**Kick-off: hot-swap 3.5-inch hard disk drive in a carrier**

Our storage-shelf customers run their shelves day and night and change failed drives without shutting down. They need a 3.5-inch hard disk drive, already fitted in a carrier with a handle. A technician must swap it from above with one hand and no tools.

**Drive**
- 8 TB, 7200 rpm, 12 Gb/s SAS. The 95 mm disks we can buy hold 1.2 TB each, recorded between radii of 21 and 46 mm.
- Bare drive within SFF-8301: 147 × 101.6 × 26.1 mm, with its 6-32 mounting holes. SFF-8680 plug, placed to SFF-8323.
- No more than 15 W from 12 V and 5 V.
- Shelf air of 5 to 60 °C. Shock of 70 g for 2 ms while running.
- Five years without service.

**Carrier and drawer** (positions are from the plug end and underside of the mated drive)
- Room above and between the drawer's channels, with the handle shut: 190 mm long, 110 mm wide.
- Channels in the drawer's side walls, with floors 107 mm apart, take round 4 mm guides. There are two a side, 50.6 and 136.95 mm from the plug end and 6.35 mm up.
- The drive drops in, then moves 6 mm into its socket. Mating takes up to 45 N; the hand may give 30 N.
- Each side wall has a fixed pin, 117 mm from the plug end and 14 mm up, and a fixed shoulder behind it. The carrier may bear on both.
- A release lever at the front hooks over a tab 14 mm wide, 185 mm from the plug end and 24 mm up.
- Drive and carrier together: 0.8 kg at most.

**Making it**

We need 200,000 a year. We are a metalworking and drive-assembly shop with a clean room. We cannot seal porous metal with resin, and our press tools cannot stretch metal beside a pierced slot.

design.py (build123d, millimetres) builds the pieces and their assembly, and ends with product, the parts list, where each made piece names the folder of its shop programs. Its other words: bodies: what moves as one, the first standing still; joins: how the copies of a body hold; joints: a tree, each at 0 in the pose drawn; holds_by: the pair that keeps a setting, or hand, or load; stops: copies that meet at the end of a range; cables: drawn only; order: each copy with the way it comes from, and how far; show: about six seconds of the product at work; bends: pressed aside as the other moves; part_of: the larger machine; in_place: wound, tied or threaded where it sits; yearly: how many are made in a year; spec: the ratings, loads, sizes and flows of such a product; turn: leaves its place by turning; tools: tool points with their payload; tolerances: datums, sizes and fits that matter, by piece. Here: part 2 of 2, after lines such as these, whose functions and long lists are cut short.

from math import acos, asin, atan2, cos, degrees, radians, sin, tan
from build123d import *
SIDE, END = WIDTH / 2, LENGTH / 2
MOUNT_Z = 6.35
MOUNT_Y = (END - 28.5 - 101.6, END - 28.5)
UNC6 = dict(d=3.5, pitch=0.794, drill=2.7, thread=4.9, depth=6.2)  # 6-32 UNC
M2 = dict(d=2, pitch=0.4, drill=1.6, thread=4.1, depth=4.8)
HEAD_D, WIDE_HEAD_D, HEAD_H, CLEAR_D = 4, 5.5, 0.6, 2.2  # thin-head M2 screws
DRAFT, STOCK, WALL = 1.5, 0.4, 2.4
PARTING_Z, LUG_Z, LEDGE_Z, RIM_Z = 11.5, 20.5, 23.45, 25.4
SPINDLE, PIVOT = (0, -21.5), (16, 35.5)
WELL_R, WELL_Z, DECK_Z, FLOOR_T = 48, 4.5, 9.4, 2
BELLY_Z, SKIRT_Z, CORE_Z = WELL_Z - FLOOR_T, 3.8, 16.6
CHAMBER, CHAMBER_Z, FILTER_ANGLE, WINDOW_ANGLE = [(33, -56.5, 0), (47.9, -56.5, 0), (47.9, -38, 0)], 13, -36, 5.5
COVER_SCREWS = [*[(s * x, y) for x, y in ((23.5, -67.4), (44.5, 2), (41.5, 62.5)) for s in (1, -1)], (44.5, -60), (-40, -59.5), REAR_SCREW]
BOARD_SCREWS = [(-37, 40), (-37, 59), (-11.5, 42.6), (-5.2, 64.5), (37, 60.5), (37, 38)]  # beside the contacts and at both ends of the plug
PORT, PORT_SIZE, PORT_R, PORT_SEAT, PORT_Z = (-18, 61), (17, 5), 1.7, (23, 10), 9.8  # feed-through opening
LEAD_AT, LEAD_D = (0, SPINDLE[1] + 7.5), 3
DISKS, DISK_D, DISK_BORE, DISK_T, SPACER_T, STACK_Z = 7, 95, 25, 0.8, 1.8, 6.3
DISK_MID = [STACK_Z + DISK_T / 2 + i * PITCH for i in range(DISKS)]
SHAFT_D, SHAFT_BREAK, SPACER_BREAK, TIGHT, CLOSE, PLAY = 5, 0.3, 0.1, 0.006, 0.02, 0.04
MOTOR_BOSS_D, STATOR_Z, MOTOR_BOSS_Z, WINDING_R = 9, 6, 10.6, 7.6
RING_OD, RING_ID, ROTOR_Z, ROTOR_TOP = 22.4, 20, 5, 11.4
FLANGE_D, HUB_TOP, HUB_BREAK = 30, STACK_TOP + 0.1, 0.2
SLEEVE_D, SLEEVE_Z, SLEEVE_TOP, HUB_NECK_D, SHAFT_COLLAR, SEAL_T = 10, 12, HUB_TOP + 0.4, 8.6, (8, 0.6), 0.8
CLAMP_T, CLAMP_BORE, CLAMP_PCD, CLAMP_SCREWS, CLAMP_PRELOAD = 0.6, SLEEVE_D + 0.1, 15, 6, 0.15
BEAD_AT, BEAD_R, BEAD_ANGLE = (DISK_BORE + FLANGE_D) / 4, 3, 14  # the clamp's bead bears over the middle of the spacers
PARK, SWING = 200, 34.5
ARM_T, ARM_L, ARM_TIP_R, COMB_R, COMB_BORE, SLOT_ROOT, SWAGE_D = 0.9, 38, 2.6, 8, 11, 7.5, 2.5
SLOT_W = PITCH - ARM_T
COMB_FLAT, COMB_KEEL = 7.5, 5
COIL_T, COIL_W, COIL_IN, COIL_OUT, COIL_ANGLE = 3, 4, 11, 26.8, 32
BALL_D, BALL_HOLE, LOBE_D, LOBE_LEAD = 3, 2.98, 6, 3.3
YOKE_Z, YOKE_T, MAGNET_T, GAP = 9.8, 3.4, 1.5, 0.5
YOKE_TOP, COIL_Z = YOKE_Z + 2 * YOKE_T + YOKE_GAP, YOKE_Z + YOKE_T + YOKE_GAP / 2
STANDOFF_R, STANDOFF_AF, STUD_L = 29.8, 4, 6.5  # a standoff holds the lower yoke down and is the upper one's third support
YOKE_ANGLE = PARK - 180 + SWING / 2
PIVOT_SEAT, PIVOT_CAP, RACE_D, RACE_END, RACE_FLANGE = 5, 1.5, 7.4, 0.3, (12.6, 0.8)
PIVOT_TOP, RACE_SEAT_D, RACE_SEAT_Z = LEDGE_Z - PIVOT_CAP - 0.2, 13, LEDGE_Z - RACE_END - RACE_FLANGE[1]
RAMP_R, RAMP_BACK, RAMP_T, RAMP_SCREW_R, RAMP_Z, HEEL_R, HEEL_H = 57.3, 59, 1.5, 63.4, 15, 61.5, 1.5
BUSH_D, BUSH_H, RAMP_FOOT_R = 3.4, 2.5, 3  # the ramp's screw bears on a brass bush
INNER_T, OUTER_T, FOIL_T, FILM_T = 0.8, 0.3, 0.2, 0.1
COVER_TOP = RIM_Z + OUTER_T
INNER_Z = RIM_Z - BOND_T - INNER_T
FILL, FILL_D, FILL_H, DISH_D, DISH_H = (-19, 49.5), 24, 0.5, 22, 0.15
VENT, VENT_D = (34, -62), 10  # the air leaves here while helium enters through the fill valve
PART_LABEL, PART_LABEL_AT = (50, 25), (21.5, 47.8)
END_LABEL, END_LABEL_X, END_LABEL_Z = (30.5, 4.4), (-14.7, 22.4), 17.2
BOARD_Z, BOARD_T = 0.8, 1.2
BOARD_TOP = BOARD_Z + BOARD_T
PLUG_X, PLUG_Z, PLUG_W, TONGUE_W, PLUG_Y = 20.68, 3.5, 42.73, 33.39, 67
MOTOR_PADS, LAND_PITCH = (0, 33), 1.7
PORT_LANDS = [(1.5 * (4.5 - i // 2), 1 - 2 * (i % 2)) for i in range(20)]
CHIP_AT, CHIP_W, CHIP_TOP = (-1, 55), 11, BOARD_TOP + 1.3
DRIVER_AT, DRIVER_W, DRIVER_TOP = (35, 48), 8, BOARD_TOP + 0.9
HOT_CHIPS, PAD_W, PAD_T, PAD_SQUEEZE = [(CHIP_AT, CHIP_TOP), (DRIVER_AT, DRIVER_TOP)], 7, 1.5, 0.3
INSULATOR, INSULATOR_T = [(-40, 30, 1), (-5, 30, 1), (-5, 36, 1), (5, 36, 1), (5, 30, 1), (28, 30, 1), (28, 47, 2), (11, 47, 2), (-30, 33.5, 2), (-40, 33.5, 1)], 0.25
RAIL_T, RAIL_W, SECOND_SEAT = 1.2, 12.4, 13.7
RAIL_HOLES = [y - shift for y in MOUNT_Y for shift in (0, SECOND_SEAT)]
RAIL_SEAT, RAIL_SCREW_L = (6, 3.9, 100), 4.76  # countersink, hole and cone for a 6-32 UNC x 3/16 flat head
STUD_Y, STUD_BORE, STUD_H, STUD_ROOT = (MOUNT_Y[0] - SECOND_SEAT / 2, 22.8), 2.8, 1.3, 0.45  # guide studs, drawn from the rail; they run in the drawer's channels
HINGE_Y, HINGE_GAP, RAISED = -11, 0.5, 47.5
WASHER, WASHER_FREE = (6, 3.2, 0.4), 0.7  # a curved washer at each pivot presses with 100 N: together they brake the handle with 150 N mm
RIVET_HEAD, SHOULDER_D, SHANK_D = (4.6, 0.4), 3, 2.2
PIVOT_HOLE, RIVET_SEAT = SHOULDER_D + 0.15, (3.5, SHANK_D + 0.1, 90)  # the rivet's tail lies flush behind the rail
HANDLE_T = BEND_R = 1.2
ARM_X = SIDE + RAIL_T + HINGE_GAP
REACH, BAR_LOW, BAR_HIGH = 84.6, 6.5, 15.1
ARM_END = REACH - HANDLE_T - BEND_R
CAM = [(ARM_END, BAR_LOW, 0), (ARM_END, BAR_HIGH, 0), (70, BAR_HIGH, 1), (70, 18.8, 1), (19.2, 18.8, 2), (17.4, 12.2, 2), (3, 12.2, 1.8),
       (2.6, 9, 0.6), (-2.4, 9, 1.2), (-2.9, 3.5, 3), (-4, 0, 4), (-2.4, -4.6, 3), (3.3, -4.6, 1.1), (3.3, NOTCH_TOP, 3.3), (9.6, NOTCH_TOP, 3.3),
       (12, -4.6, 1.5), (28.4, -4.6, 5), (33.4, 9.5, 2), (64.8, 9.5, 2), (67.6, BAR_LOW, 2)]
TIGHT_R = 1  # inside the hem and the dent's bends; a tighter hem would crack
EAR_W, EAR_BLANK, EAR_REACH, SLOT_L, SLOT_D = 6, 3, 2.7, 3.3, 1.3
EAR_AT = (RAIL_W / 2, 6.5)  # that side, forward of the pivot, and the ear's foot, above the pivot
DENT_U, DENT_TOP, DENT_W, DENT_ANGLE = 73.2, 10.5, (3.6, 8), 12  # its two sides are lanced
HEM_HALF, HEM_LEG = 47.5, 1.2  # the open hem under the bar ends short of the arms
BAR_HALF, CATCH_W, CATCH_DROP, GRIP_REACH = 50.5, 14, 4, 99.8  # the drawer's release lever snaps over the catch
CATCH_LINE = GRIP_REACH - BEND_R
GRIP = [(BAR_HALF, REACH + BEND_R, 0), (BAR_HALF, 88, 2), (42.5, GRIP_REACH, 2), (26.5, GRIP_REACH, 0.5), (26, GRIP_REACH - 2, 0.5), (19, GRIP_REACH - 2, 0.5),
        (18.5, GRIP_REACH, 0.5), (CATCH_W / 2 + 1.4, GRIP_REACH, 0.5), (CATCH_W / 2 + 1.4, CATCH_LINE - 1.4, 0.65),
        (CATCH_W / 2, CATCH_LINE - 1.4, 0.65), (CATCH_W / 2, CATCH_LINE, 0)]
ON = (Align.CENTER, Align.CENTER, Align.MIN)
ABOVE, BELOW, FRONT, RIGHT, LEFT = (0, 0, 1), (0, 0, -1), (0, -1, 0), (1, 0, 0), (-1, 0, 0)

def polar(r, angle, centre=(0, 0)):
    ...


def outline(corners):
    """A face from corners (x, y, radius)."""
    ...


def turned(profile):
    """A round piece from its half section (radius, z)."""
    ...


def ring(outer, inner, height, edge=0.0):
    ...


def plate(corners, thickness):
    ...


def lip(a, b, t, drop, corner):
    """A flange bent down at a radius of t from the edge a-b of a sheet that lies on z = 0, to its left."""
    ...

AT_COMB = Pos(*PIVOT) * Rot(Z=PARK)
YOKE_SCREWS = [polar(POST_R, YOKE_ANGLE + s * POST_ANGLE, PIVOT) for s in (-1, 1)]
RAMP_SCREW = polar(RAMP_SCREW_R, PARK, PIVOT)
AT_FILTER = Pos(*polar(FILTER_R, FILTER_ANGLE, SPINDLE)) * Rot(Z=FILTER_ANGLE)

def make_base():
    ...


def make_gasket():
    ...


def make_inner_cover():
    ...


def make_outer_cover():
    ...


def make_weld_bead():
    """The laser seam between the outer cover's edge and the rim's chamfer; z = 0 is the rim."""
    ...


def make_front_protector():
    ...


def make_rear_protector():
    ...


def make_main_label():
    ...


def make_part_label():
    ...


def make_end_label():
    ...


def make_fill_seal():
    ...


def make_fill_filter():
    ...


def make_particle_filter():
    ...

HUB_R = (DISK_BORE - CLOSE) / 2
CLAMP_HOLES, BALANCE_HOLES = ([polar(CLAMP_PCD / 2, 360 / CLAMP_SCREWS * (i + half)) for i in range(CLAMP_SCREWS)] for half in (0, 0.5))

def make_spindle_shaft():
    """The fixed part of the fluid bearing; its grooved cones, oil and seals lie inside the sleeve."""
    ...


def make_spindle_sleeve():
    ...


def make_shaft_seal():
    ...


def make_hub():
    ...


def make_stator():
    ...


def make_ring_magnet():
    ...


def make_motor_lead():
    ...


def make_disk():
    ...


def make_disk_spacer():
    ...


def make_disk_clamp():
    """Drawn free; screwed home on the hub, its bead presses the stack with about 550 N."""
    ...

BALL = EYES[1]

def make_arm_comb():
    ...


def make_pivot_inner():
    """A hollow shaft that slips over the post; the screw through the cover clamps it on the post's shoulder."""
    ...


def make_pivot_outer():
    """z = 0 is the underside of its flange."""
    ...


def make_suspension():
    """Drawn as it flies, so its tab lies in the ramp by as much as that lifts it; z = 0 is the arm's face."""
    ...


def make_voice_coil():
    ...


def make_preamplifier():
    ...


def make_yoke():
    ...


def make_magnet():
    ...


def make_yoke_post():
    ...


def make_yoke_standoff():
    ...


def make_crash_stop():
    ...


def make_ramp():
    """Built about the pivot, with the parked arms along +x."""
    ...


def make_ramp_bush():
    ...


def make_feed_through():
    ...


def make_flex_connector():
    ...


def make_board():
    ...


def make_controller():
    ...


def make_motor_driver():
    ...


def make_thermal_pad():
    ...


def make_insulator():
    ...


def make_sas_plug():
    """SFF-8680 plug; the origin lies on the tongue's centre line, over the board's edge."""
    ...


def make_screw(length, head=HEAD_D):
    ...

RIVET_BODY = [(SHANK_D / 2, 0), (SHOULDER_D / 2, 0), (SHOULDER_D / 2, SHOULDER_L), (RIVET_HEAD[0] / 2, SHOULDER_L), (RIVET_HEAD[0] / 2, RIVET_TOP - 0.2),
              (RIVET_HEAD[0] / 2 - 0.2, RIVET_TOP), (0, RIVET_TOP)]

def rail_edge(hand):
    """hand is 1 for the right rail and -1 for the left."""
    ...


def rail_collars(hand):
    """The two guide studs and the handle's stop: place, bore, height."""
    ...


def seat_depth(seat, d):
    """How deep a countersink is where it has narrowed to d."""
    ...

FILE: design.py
def make_rail(hand):
    """Lies flat with its outer face up."""
    with BuildPart() as rail:
        add(plate(rail_edge(hand), RAIL_T))
        for at, bore, height in rail_collars(hand):
            with Locations((*at, RAIL_T)):
                Cylinder((bore + RAIL_T) / 2, height, align=ON)
                Hole(bore / 2)
        on_face = rail.edges().filter_by(GeomType.CIRCLE).group_by(Axis.Z)[1]
        fillet([e for e in on_face if abs(2 * e.radius - STUD_BORE - RAIL_T) < 0.01], STUD_ROOT)  # the studs' flared roots
        for places, (d, hole, cone) in (([(x, 0, RAIL_T) for x in RAIL_HOLES], RAIL_SEAT), ([Location((HINGE_Y, 0, 0), (180, 0, 0))], RIVET_SEAT)):
            with Locations(*places):
                CounterSinkHole(hole / 2, d / 2, RAIL_T, cone)
    return rail.part


def make_right_rail():
    return make_rail(1)


def make_left_rail():
    return make_rail(-1)

def make_pivot_rivet():
    """As set; z = 0 is the shoulder, on the rail."""
    return turned([(0, -RAIL_T), (RIVET_SEAT[0] / 2, -RAIL_T), (SHANK_D / 2, seat_depth(RIVET_SEAT, SHANK_D) - RAIL_T), *RIVET_BODY])


def make_wave_washer():
    """DIN 137 form A, drawn free."""
    outer, inner, t = WASHER
    sag = WASHER_FREE - t
    radius = outer ** 2 / (8 * sag) + sag / 2
    with BuildPart() as washer:
        with BuildSketch(Plane.XZ):
            with Locations((0, sag - radius)):
                Circle(radius + t)
                Circle(radius, mode=Mode.SUBTRACT)
        extrude(amount=outer, both=True)
        add(ring(outer, inner, 2 * WASHER_FREE), mode=Mode.INTERSECT)
    return washer.part


def make_rail_screw():
    """6-32 UNC flat head; z = 0 is its face."""
    r = UNC6["d"] / 2
    with BuildPart() as screw:
        add(turned([(0, -RAIL_SCREW_L), (r, -RAIL_SCREW_L), (r, -seat_depth(RAIL_SEAT, 2 * r)), (RAIL_SEAT[0] / 2, 0), (0, 0)]))
        with BuildSketch():
            Rectangle(3.2, 0.8)
            Rectangle(0.8, 3.2)
        extrude(amount=-1.2, taper=12, mode=Mode.SUBTRACT)
    return screw.part


SLOTS = [EAR_AT[0] + EAR_W / 2 + s * (EAR_W + SLOT_D) / 2 for s in (-1, 1)]
DENT = [(DENT_U + s * DENT_W[low] / 2, BAR_LOW if low else DENT_TOP) for s, low in ((-1, 0), (-1, 1), (1, 1), (1, 0))]


def bend_sector(centre, start, angle, radius=BEND_R):
    """The section of one bend of the handle."""
    with BuildSketch() as sector:
        with BuildLine():
            inner = CenterArc(centre, radius, start, angle)
            outer = CenterArc(centre, radius + HANDLE_T, start, angle)
            Line(inner @ 0, outer @ 0)
            Line(inner @ 1, outer @ 1)
        make_face()
    return sector.sketch


def dent_flap(edge):
    """The metal inside this edge of the right arm, sloped inward."""
    foot, (across, up) = ARM_X + HANDLE_T - (DENT_TOP - BAR_LOW) * tan(radians(DENT_ANGLE)), polar(HANDLE_T, DENT_ANGLE)
    with BuildPart() as flap:
        with BuildSketch(Plane.XZ.offset(DENT_U)):
            Polygon((ARM_X, DENT_TOP), (foot - across, BAR_LOW + up), (foot, BAR_LOW), (ARM_X + HANDLE_T, DENT_TOP), align=None)
        extrude(amount=DENT_W[1], both=True)
        extrude(Plane.YZ.offset(ARM_X) * edge, 2 * HANDLE_T, both=True, mode=Mode.INTERSECT)
    return flap.part

def make_handle():
    """Drawn shut about its pivot axis, with the bar toward -y."""
    t, r, dent = HANDLE_T, BEND_R, outline([(-u, v, 0) for u, v in DENT[::-1]])
    with BuildPart() as arm:
        with BuildSketch(Plane.YZ.offset(ARM_X)):
            add(outline([(-u, v, c) for u, v, c in CAM]))
            add(dent, mode=Mode.SUBTRACT)
            Circle(PIVOT_HOLE / 2, mode=Mode.SUBTRACT)
            with Locations(*[(-u, EAR_AT[1] + SLOT_L / 2) for u in SLOTS]):
                SlotCenterToCenter(SLOT_L, SLOT_D, rotation=90, mode=Mode.SUBTRACT)
            with Locations((-EAR_AT[0], EAR_AT[1])):
                Rectangle(EAR_W, EAR_BLANK, align=(Align.MAX, Align.MIN), mode=Mode.SUBTRACT)
        extrude(amount=t)
        add(Plane.YZ.offset(ARM_X) * lip((-EAR_AT[0], EAR_AT[1]), (-EAR_AT[0] - EAR_W, EAR_AT[1]), t, EAR_REACH, 0))
        add(dent_flap(dent))
        with BuildSketch(Plane.XY.offset(BAR_LOW)):
            add(bend_sector((ARM_X - r, -ARM_END), 270, 90))
        extrude(amount=BAR_HIGH - BAR_LOW)
    with BuildPart() as handle:
        add([arm.part, mirror(arm.part, Plane.YZ, mode=Mode.PRIVATE)])
        with Locations((0, -REACH, BAR_LOW)):
            Box(2 * (ARM_X - r), t, BAR_HIGH - BAR_LOW, align=(Align.CENTER, Align.MIN, Align.MIN))
        with BuildSketch(Plane.YZ):
            add(bend_sector((-REACH - r, BAR_HIGH), 0, 90))
        extrude(amount=BAR_HALF, both=True)
        with BuildSketch(Plane.YZ):
            add(bend_sector((-REACH - TIGHT_R, BAR_LOW), 180, 180, TIGHT_R))
            with Locations((-REACH - 2 * TIGHT_R, BAR_LOW)):
                Rectangle(t, HEM_LEG, align=(Align.MAX, Align.MIN))
        extrude(amount=HEM_HALF, both=True)
        with Locations((0, 0, BAR_HIGH + r)):
            add(plate([(x, -u, c) for x, u, c in GRIP] + [(-x, -u, c) for x, u, c in reversed(GRIP)], t))
            add(lip((-CATCH_W / 2, -CATCH_LINE), (CATCH_W / 2, -CATCH_LINE), t, CATCH_DROP, 1))
    return handle.part


# ---------------------------------------------------------------- product
def copies(name, count):
    return [f"{name}-{i + 1}" for i in range(count)]


def put(*names, way=ABOVE, travel=30):
    return {"put": list(names), "from": list(way), "travel": travel}


def made(material, finish, folder, **more):
    return {"folder": folder, "material": material, "finish": finish, **more}


def bought(name, finish, material, grams, **more):
    return {"bought": name, "finish": finish, "material": material, "grams": grams, **more}


def screw(name, size, length, finish, material, grams):
    return bought(name, finish, material, grams, threads=[{"male": True, "d": size["d"], "pitch": size["pitch"], "from": [0, 0, 0], "to": [0, 0, -length]}])


def m2(length, extra=""):
    return screw(f"M2x{length} thin-head hexalobular screw{extra}", M2, length, "stainless steel", "stainless steel 304", round(0.06 + 0.02 * length, 2))


AT_YOKE = Pos(*PIVOT) * Rot(Z=YOKE_ANGLE)
AT_RAIL = [Location(Plane((s * SIDE, 0, MOUNT_Z), (0, 1, 0), (s, 0, 0))) for s in (1, -1)]
SHORT, MEDIUM, LONG = 4, 6, 16
WATTS = 12.8  # rated at 5 V 0.8 A and 12 V 0.73 A
SUSPENSIONS = copies("Suspension", 2 * DISKS)
HEAD_STACK = ["Arm comb-1", "Pivot outer race-1", "Voice coil-1", "Latch ball-1", "Preamplifier-1", *SUSPENSIONS]
ROTOR = ["Hub-1", "Spindle sleeve-1", "Ring magnet-1", *copies("Disk", DISKS), *copies("Disk spacer", DISKS - 1), "Disk clamp-1", *copies("Clamp screw", CLAMP_SCREWS)]
PIVOT_UNIT = "flanged pivot cartridge 5 x 11 x 18, two preloaded ball bearings"
SPINDLE_UNIT = "fluid dynamic bearing cartridge 5 x 10 x 11 for 7200 rpm, two grooved cones, oil-filled, with capillary seals and caps"
FLEX_LANDS = [3, 1, 2, 4, 11, 13, 5, 6, 7, 8]  # read, write, supply and control lines, from the flex cable's lower edge up


def comb_point(x, y, z):
    return list((AT_COMB * Pos(x, y, z)).position)


def flex_core(land, z, onward):
    """From a land on the board through feed-through and connector block to the preamplifier, or past it to the coil."""
    out = COMB_FLAT + (2.4 if onward else 0.6)
    x, y = PORT[0] + PORT_LANDS[land - 1][0], PORT[1] + PORT_LANDS[land - 1][1]
    return {"d": 0.3, "finish": "#b8741a plastic", "through": [
        ["drive", [x, y, BOARD_TOP], ABOVE], ["drive", [x, y, PORT_Z], ABOVE], ["drive", [x, PORT[1] - 4, z], FRONT], ["drive", [-4, 47, z], RIGHT],
        ["actuator", comb_point(2.5, -out, z), [*polar(-1, PARK), 0]], *onward]}


def motor_core(k):
    """From a winding through the floor to its land on the board."""
    x, y = LEAD_AT[0] + 0.6 * k, LEAD_AT[1]
    return {"d": 0.15, "finish": "copper", "through": [
        ["drive", [*polar(WINDING_R, 70 - 40 * k, SPINDLE), STATOR_Z - 0.6], BELOW], ["drive", [x, y, WELL_Z], BELOW],
        ["drive", [x, y + 1, BELLY_Z - 0.1], [0, 1, 0]], ["drive", [MOTOR_PADS[0] + LAND_PITCH * k, MOTOR_PADS[1] - 2, BELLY_Z - 0.1], [0, 1, 0]],
        ["drive", [MOTOR_PADS[0] + LAND_PITCH * k, MOTOR_PADS[1], BOARD_TOP], BELOW]]}


product = {
    "name": "3.5-inch helium hard drive in a cam-handle carrier",
    "yearly": 200000,
    "part_of": "storage shelf",
    "pieces": {
        "Base": made("aluminium A380", "#17181b paint", "base"),
        "Gasket": made("rubber EPDM", "black rubber", "gasket"),
        "Inner cover": made("stainless steel 304", "stainless steel", "inner_cover"),
        "Outer cover": made("aluminium 3003-H14", "aluminium", "outer_cover"),
        "Weld bead": bought("AlSi12 filler wire, melted into the seam by the welding laser", "aluminium", "aluminium", 0.5),
        "Front protector": made("stainless steel 304", "stainless steel", "front_protector"),
        "Rear protector": made("stainless steel 304", "stainless steel", "rear_protector"),
        "Main label": made("PET", "#e4e4e0 plastic", "main_label"),
        "Part label": made("PET", "#dfe1e8 plastic", "part_label"),
        "End label": made("PET", "#e4e4e0 plastic", "end_label"),
        "Fill seal": made("PET", "#c8c8c8 plastic", "fill_seal"),
        "Fill filter": bought("adsorbent fill filter with check valve", "white plastic", "PC", 0.4),
        "Particle filter": bought("electret recirculation filter", "white plastic", "PET", 0.1),
        "Spindle shaft": bought(SPINDLE_UNIT, "stainless steel", "stainless steel 420", 3.2,
                                threads=[{"male": False, "d": M2["d"], "pitch": M2["pitch"], "from": [0, 0, LEDGE_Z], "to": [0, 0, LEDGE_Z - M2["thread"]]}]),
        "Spindle sleeve": bought(SPINDLE_UNIT, "stainless steel", "stainless steel 420", 5),
        "Shaft seal": bought("low-outgassing epoxy sealant", "black plastic", "epoxy", 0.02),
        "Hub": made("stainless steel 430", "stainless steel", "hub"),
        "Stator": bought("wound 9-slot three-phase stator 12 V 4 W", "copper", "copper", 6),
        "Ring magnet": bought("bonded neodymium ring magnet, 12 poles", "dark grey plastic", "neodymium", 2.4),
        "Motor lead": bought("four-way flex lead with sealed pins and spring contacts", "#b8741a plastic", "polyimide", 0.2),
        "Disk": bought("magnetic platter 95 x 25 x 0.8", "chrome", "aluminium", 14.3),
        "Disk spacer": made("aluminium 6061-T6", "aluminium", "disk_spacer"),
        "Disk clamp": made("stainless spring steel 301", "stainless steel", "disk_clamp", flexible=True),
        "Arm comb": made("aluminium A380", "aluminium", "arm_comb"),
        "Pivot inner race": bought(PIVOT_UNIT, "stainless steel", "stainless steel 420", 3),
        "Pivot outer race": bought(PIVOT_UNIT, "stainless steel", "stainless steel 420", 5),
        "Suspension": bought("head gimbal assembly, 25 mN load", "stainless steel", "stainless spring steel 301", 0.05, flexible=True),
        "Voice coil": bought("self-bonded flat voice coil 8 ohm", "copper", "copper", 4),
        "Preamplifier": bought("14-channel preamplifier chip on flex 5 V 0.6 W", "#b8741a plastic", "polyimide", 0.2),
        "Latch ball": {"bought": "BALL 3"},
        "Yoke": made("steel DC01", "nickel", "yoke"),
        "Magnet": bought("two-pole neodymium arc magnet N44H with latch lobe", "nickel", "neodymium", 4.7),
        "Yoke post": made("cold-heading steel C10C", "nickel", "yoke_post"),
        "Yoke standoff": screw("M2 x 7 hexagon standoff with stud", M2, STUD_L, "stainless steel", "stainless steel 303", 0.9),
        "Crash stop": made("rubber FKM", "black rubber", "crash_stop"),
        "Ramp": made("acetal (POM)", "#e8c070 plastic", "ramp"),
        "Ramp bush": bought("knurled brass compression limiter 3.4 x 2.2 x 2.5", "brass", "brass", 0.1),
        "Feed-through": bought("hermetic 20-pin feed-through with spring contacts", "black plastic", "glass", 2),
        "Flex connector": bought("20-pin flex connector block", "black plastic", "PBT-GF30", 1.5),
        "Board": made("FR4", "green", "board"),
        "Controller": bought("disk controller chip BGA-169 1.7 W", "black plastic", "silicon", 0.4),
        "Motor driver": bought("spindle and voice coil driver chip QFN-56 2 W", "black plastic", "silicon", 0.2),
        "Thermal pad": made("silicone", "#7fa6c8 rubber", "thermal_pad"),
        "Insulator": made("PET", "black plastic", "insulator"),
        "SAS plug": bought("SFF-8680 SAS plug, 29 contacts", "black plastic", "PBT-GF30 V0", 2),
        "Cover screw": m2(SHORT, ", seal under the head"), "Pivot screw": m2(MEDIUM, ", seal under the head"), "Board screw": m2(SHORT, ", thread lock"),
        "Clamp screw": m2(SHORT), "Ramp screw": m2(MEDIUM), "Yoke screw": m2(LONG, ", head 5.5"),  # no thread lock where the heads fly
        "Right rail": made("stainless steel 304", "stainless steel", "right_rail"),
        "Left rail": made("stainless steel 304", "stainless steel", "left_rail"),
        "Handle": made("structural steel S355", "zinc steel", "handle"),
        "Wave washer": bought("curved spring washer 3.2 x 6 x 0.4", "blackened steel", "spring steel", 0.06, flexible=True),
        "Pivot rivet": made("cold-heading steel C10C", "nickel", "pivot_rivet", set=True),
        "Rail screw": screw("6-32 UNC x 3/16 flat cross-head screw, 100 degrees, thread lock", UNC6, RAIL_SCREW_L, "zinc steel", "steel", 0.45),
    },
    "bodies": {"drive": ["Base-1"], "rotor": ROTOR, "actuator": HEAD_STACK, "handle": ["Handle-1"]},
    "joins": [
        ["Spindle shaft-1", "Base-1", "press"], ["Spindle sleeve-1", "Hub-1", "press"], ["Ramp bush-1", "Ramp-1", "press"],
        *[[c, "Base-1", "glue"] for c in ("Shaft seal-1", "Stator-1", "Motor lead-1", "Particle filter-1", "Insulator-1", *copies("End label", 2))],
        ["Feed-through-1", "Base-1", "glue"],
        ["Ring magnet-1", "Hub-1", "glue"],
        *[[c, "Arm comb-1", "glue"] for c in ("Pivot outer race-1", "Voice coil-1", "Preamplifier-1")],
        ["Latch ball-1", "Arm comb-1", "press"], *[[c, "Arm comb-1", "crimp"] for c in SUSPENSIONS],  # the suspensions are ball-swaged
        ["Magnet-1", "Yoke-1", "glue"], ["Magnet-2", "Yoke-2", "glue"],
        *[[a, b, "press"] for a, b in zip(copies("Crash stop", 2), copies("Yoke post", 2))],
        ["Flex connector-1", "Feed-through-1", "press"],  # plugged in, and gripped by its contacts
        *[[c, "Board-1", "solder"] for c in ("SAS plug-1", "Controller-1", "Motor driver-1")],
        *[[c, "Inner cover-1", "glue"] for c in ("Gasket-1", "Fill filter-1", *copies("Fill seal", 2), "Outer cover-1")],
        ["Outer cover-1", "Base-1", "weld"], ["Weld bead-1", "Outer cover-1", "weld"],  # laser seam, all round
        *[[c, "Outer cover-1", "glue"] for c in ("Front protector-1", "Rear protector-1", "Main label-1")],
        ["Part label-1", "Main label-1", "glue"],
        ["Pivot rivet-1", "Right rail-1", "stake"], ["Pivot rivet-2", "Left rail-1", "stake"],
    ],
    "joints": [
        {"name": "handle", "type": "hinge", "on": "drive", "moves": "handle", "at": [0, HINGE_Y, MOUNT_Z], "axis": [-1, 0, 0],
         "range": [-RAISED, 90 - RAISED], "holds_by": ["Wave washer-1", "Handle-1"]},
        {"name": "spindle", "type": "hinge", "on": "drive", "moves": "rotor", "at": [*SPINDLE, ROTOR_TOP], "axis": [0, 0, 1]},
        {"name": "seek", "type": "hinge", "on": "drive", "moves": "actuator", "at": [*PIVOT, COIL_Z], "axis": [0, 0, 1], "range": [0, SWING]},
    ],
    "bends": [[c, "Ramp-1"] for c in SUSPENSIONS],
    "stops": [
        {"joint": "handle", "at": -RAISED, "between": ["Handle-1", "Right rail-1"]},
        {"joint": "handle", "at": 90 - RAISED, "between": ["Handle-1", "Right rail-1"]},
        {"joint": "seek", "at": 0, "between": ["Arm comb-1", "Crash stop-1"]},
        {"joint": "seek", "at": SWING, "between": ["Arm comb-1", "Crash stop-2"]},
    ],
    "cables": [
        *[flex_core(land, COIL_Z + 0.4 * (i - 4.5), []) for i, land in enumerate(FLEX_LANDS)],
        *[flex_core(land, COIL_Z + s * 2.2, [["actuator", comb_point(-7, -COMB_FLAT - 1, COIL_Z + s * 2), [*polar(-1, PARK), 0]],
                                           ["actuator", comb_point(-COIL_IN - 2, -s * 3, COIL_Z + s * COIL_T / 2), [0, 0, -s]]]) for land, s in ((15, 1), (16, -1))],
        *[motor_core(k) for k in (-1.5, -0.5, 0.5, 1.5)],
    ],
    "order": [
        {"put": ["Base-1"]}, put("Feed-through-1", "Stator-1"), put("Motor lead-1", way=BELOW),
        {"group": "rotor", "steps": [{"put": ["Hub-1"]}, put("Spindle shaft-1", "Spindle sleeve-1"), put("Ring magnet-1", way=BELOW)]}, put("@rotor"),
        {"put": ["Shaft seal-1"], "in_place": "poured"},
        {"group": "lower magnet", "steps": [{"put": ["Yoke-1"]}, put("Magnet-1")]}, put("@lower magnet"), put("Yoke standoff-1"),
        *[put(f"{name}-{i + 1}") for i in range(DISKS) for name in ("Disk", "Disk spacer")][:-1],
        put("Disk clamp-1"), put(*copies("Clamp screw", CLAMP_SCREWS)),
        {"group": "ramp", "steps": [{"put": ["Ramp-1"]}, put("Ramp bush-1")]}, put("@ramp"), put("Ramp screw-1"),
        {"group": "head stack", "steps": [
            {"put": ["Arm comb-1"]}, put("Pivot inner race-1", "Pivot outer race-1"), put("Voice coil-1", "Latch ball-1"),
            put("Preamplifier-1", way=(*polar(1, PARK - 90), 0), travel=10),
            *[{"put": SUSPENSIONS[k::2], "path": [[0, 0, rise], [*polar(10, PARK), 0]]} for k, rise in enumerate((0.45, -0.45))]]},
        {**put("@head stack"), "turn": {"at": [*PIVOT, 0], "axis": [0, 0, 1], "angle": -9}}, put("Flex connector-1", "Particle filter-1"),
        {"group": "outer stop", "steps": [{"put": ["Yoke post-1"]}, put("Crash stop-1")]}, put("@outer stop"),
        {"group": "inner stop", "steps": [{"put": ["Yoke post-2"]}, put("Crash stop-2")]}, put("@inner stop"),
        {"group": "upper magnet", "steps": [{"put": ["Yoke-2"]}, put("Magnet-2", way=BELOW)]}, put("@upper magnet"), put(*copies("Yoke screw", 2)),
        {"group": "lid", "steps": [{"put": ["Inner cover-1"]}, put("Gasket-1", "Fill filter-1", way=BELOW)]}, put("@lid"),
        put(*copies("Cover screw", len(COVER_SCREWS) + 1), "Pivot screw-1"), put(*copies("Fill seal", 2)), put("Insulator-1", way=BELOW),
        {"group": "board", "steps": [{"put": ["Board-1"]}, put("SAS plug-1", "Controller-1", "Motor driver-1"), put(*copies("Thermal pad", 2))]},
        put("@board", way=BELOW), put(*copies("Board screw", len(BOARD_SCREWS)), way=BELOW),
        put("Outer cover-1"), {"put": ["Weld bead-1"], "in_place": "poured"},  # after the helium fill, servo writing and test
        put("Front protector-1", "Rear protector-1"), put("Main label-1"), put("Part label-1"), put(*copies("End label", 2), way=FRONT),
        {"group": "carrier", "steps": [{"put": ["Handle-1"]}, put("Wave washer-1", way=LEFT), put("Wave washer-2", way=RIGHT),
                                       put("Right rail-1", way=LEFT), put("Left rail-1", way=RIGHT), put("Pivot rivet-1", way=RIGHT), put("Pivot rivet-2", way=LEFT)]},
        put("@carrier", travel=40), put("Rail screw-1", "Rail screw-2", way=RIGHT), put("Rail screw-3", "Rail screw-4", way=LEFT),
    ],
    "show": [
        {"move": {"handle": 90 - RAISED}, "seconds": 1}, {"move": {"handle": -RAISED}, "seconds": 1.5},
        {"move": {"spindle": 720}, "seconds": 0.7, "steady": True}, {"move": {"spindle": 1800, "seek": SWING}, "seconds": 1, "steady": True},
        {"move": {"spindle": 2880, "seek": 0}, "seconds": 1, "steady": True}, {"move": {"handle": 0}, "seconds": 1},
    ],
    "tolerances": {
        "Base": {"features": [{"at": [SPINDLE[0] + SHAFT_D / 2, SPINDLE[1], STATOR_Z], "size": "JS6"}]},
        "Hub": {"datums": [[BEAD_AT, 0, STACK_Z], [HUB_R, 0, DISK_MID[3]]],
                "features": [{"at": [SLEEVE_D / 2, 0, DISK_MID[4]], "size": "JS5", "position": 0.006}, {"at": [HUB_R, 0, DISK_MID[3]], "size": "js5"},
                             {"at": [HUB_R - 2, 0, HUB_TOP], "place": 0.01}, {"at": [(SLEEVE_D + HUB_NECK_D) / 4, 0, SLEEVE_Z], "place": 0.02}]},
        "Disk spacer": {"datums": [[BEAD_AT, 0, 0]], "features": [{"at": [BEAD_AT, 0, SPACER_T], "place": 0.003}]},
    },
    "spec": {
        "mates": [["Base-1", "drive 3.5"]],
        "swap": {"pull": [0, 0, 1], "grip": "Handle-1", "release": "handle", "tools": False},
        "air": {"in": [0, -1, 0], "watts": WATTS, "rise": 10}, "watts": WATTS, "rpm": 7200, "celsius": [5, 60],
        "volts": 12,  # and 5 V for the logic
        "grams": 700,
        "loads": [{"joint": "handle", "newtons": 30}],
    },
}

if __name__ == "__main__":
    short, medium, long, rail_screw = make_screw(SHORT), make_screw(MEDIUM), make_screw(LONG, WIDE_HEAD_D), make_rail_screw()
    disk, spacer, suspension = make_disk(), make_disk_spacer(), make_suspension()
    yoke, magnet, post, stop = make_yoke(), make_magnet(), make_yoke_post(), make_crash_stop()
    rivet, end_label, pad, seal = make_pivot_rivet(), make_end_label(), make_thermal_pad(), make_fill_seal()
    ball, washer = Sphere(BALL_D / 2), make_wave_washer()
    label_y = -END + (END_LABEL_Z - PARTING_Z) * tan(radians(DRAFT))
    assembly = Compound(children=[
        Pos() * make_base(),  # Base-1
        Pos(Z=INNER_Z) * make_gasket(),  # Gasket-1
        Pos(Z=INNER_Z) * make_inner_cover(),  # Inner cover-1
        *[Pos(*p, LEDGE_Z + INNER_T) * short for p in (*COVER_SCREWS, SPINDLE)],  # Cover screw
        Pos(*PIVOT, LEDGE_Z + INNER_T) * medium,  # Pivot screw-1
        Pos(*FILL, INNER_Z - FILL_H) * Rot(X=180) * make_fill_filter(),  # Fill filter-1
        *[Pos(*p, INNER_Z + INNER_T - FILL_H) * seal for p in (FILL, VENT)],  # Fill seal
        AT_FILTER * Pos(Z=CHAMBER_Z) * make_particle_filter(),  # Particle filter-1
        Pos(Z=RIM_Z) * make_outer_cover(),  # Outer cover-1
        Pos(Z=RIM_Z) * make_weld_bead(),  # Weld bead-1
        Pos(Z=COVER_TOP) * make_front_protector(),  # Front protector-1
        Pos(Z=COVER_TOP) * make_rear_protector(),  # Rear protector-1
        Pos(Z=COVER_TOP) * make_main_label(),  # Main label-1

        Pos(*PART_LABEL_AT, COVER_TOP + FOIL_T) * make_part_label(),  # Part label-1

        *[Pos(x, label_y, END_LABEL_Z) * Rot(X=90 - DRAFT) * end_label for x in END_LABEL_X],  # End label
        Pos(*SPINDLE) * make_spindle_shaft(),  # Spindle shaft-1
        Pos(*SPINDLE, SLEEVE_Z) * make_spindle_sleeve(),  # Spindle sleeve-1
        Pos(*SPINDLE, BELLY_Z) * make_shaft_seal(),  # Shaft seal-1
        Pos(*SPINDLE, STATOR_Z) * make_stator(),  # Stator-1
        Pos(*LEAD_AT, BELLY_Z) * make_motor_lead(),  # Motor lead-1
        Pos(*SPINDLE) * make_hub(),  # Hub-1
        Pos(*SPINDLE, ROTOR_Z + 0.5) * make_ring_magnet(),  # Ring magnet-1
        *[Pos(*SPINDLE, z - DISK_T / 2) * disk for z in DISK_MID],  # Disk
        *[Pos(*SPINDLE, z + DISK_T / 2) * spacer for z in DISK_MID[:-1]],  # Disk spacer
        Pos(*SPINDLE, HUB_TOP) * make_disk_clamp(),  # Disk clamp-1
        *[Pos(*SPINDLE) * Pos(*p, HUB_TOP + CLAMP_T) * short for p in CLAMP_HOLES],  # Clamp screw
        AT_COMB * make_arm_comb(),  # Arm comb-1
        Pos(*PIVOT, PIVOT_SEAT) * make_pivot_inner(),  # Pivot inner race-1
        Pos(*PIVOT, RACE_SEAT_Z) * make_pivot_outer(),  # Pivot outer race-1
        *[AT_COMB * Pos(ARM_L, 0, z + s * SLOT_W / 2) * Rot(X=90 + s * 90) * suspension for z in DISK_MID for s in (-1, 1)],  # Suspension
        AT_COMB * Pos(Z=COIL_Z) * make_voice_coil(),  # Voice coil-1
        AT_COMB * Pos(0, -COMB_FLAT, COIL_Z) * make_preamplifier(),  # Preamplifier-1
        AT_COMB * Pos(*BALL, COIL_Z) * ball,  # Latch ball-1
        *[AT_YOKE * Pos(Z=z) * yoke for z in (YOKE_Z, YOKE_TOP - YOKE_T)],  # Yoke
        *[AT_YOKE * Pos(Z=z) * magnet for z in (YOKE_Z + YOKE_T, YOKE_TOP - YOKE_T - MAGNET_T)],  # Magnet
        *[Pos(*p, YOKE_Z + YOKE_T) * post for p in YOKE_SCREWS],  # Yoke post
        AT_YOKE * Pos(STANDOFF_R, 0, YOKE_Z + YOKE_T) * make_yoke_standoff(),  # Yoke standoff-1
        *[Pos(*p, YOKE_Z + YOKE_T + 0.5) * stop for p in YOKE_SCREWS],  # Crash stop
        *[Pos(*p, YOKE_TOP) * long for p in YOKE_SCREWS],  # Yoke screw
        AT_COMB * make_ramp(),  # Ramp-1
        Pos(*RAMP_SCREW, RAMP_Z) * make_ramp_bush(),  # Ramp bush-1
        Pos(*RAMP_SCREW, RAMP_Z + BUSH_H) * medium,  # Ramp screw-1
        Pos(*PORT, PORT_Z) * make_feed_through(),  # Feed-through-1
        Pos(*PORT, PORT_Z + 1.2) * make_flex_connector(),  # Flex connector-1
        Pos(Z=BELLY_Z - INSULATOR_T) * make_insulator(),  # Insulator-1
        Pos(Z=BOARD_Z) * make_board(),  # Board-1
        Pos(*CHIP_AT, BOARD_TOP) * make_controller(),  # Controller-1
        Pos(*DRIVER_AT, BOARD_TOP) * make_motor_driver(),  # Motor driver-1
        *[Pos(*at, z) * pad for at, z in HOT_CHIPS],  # Thermal pad
        Pos(PLUG_X, PLUG_Y, PLUG_Z) * make_sas_plug(),  # SAS plug-1
        *[Pos(*p, BOARD_Z) * Rot(X=180) * short for p in BOARD_SCREWS],  # Board screw
        AT_RAIL[0] * make_right_rail(),  # Right rail-1
        AT_RAIL[1] * make_left_rail(),  # Left rail-1
        Pos(0, HINGE_Y, MOUNT_Z) * Rot(X=-RAISED) * make_handle(),  # Handle-1
        *[at * Pos(HINGE_Y, 0, RAIL_T) * washer for at in AT_RAIL],  # Wave washer
        *[at * Pos(HINGE_Y, 0, RAIL_T) * rivet for at in AT_RAIL],  # Pivot rivet
        *[at * Pos(y, 0, RAIL_T) * rail_screw for at in AT_RAIL for y in MOUNT_Y],  # Rail screw
    ])
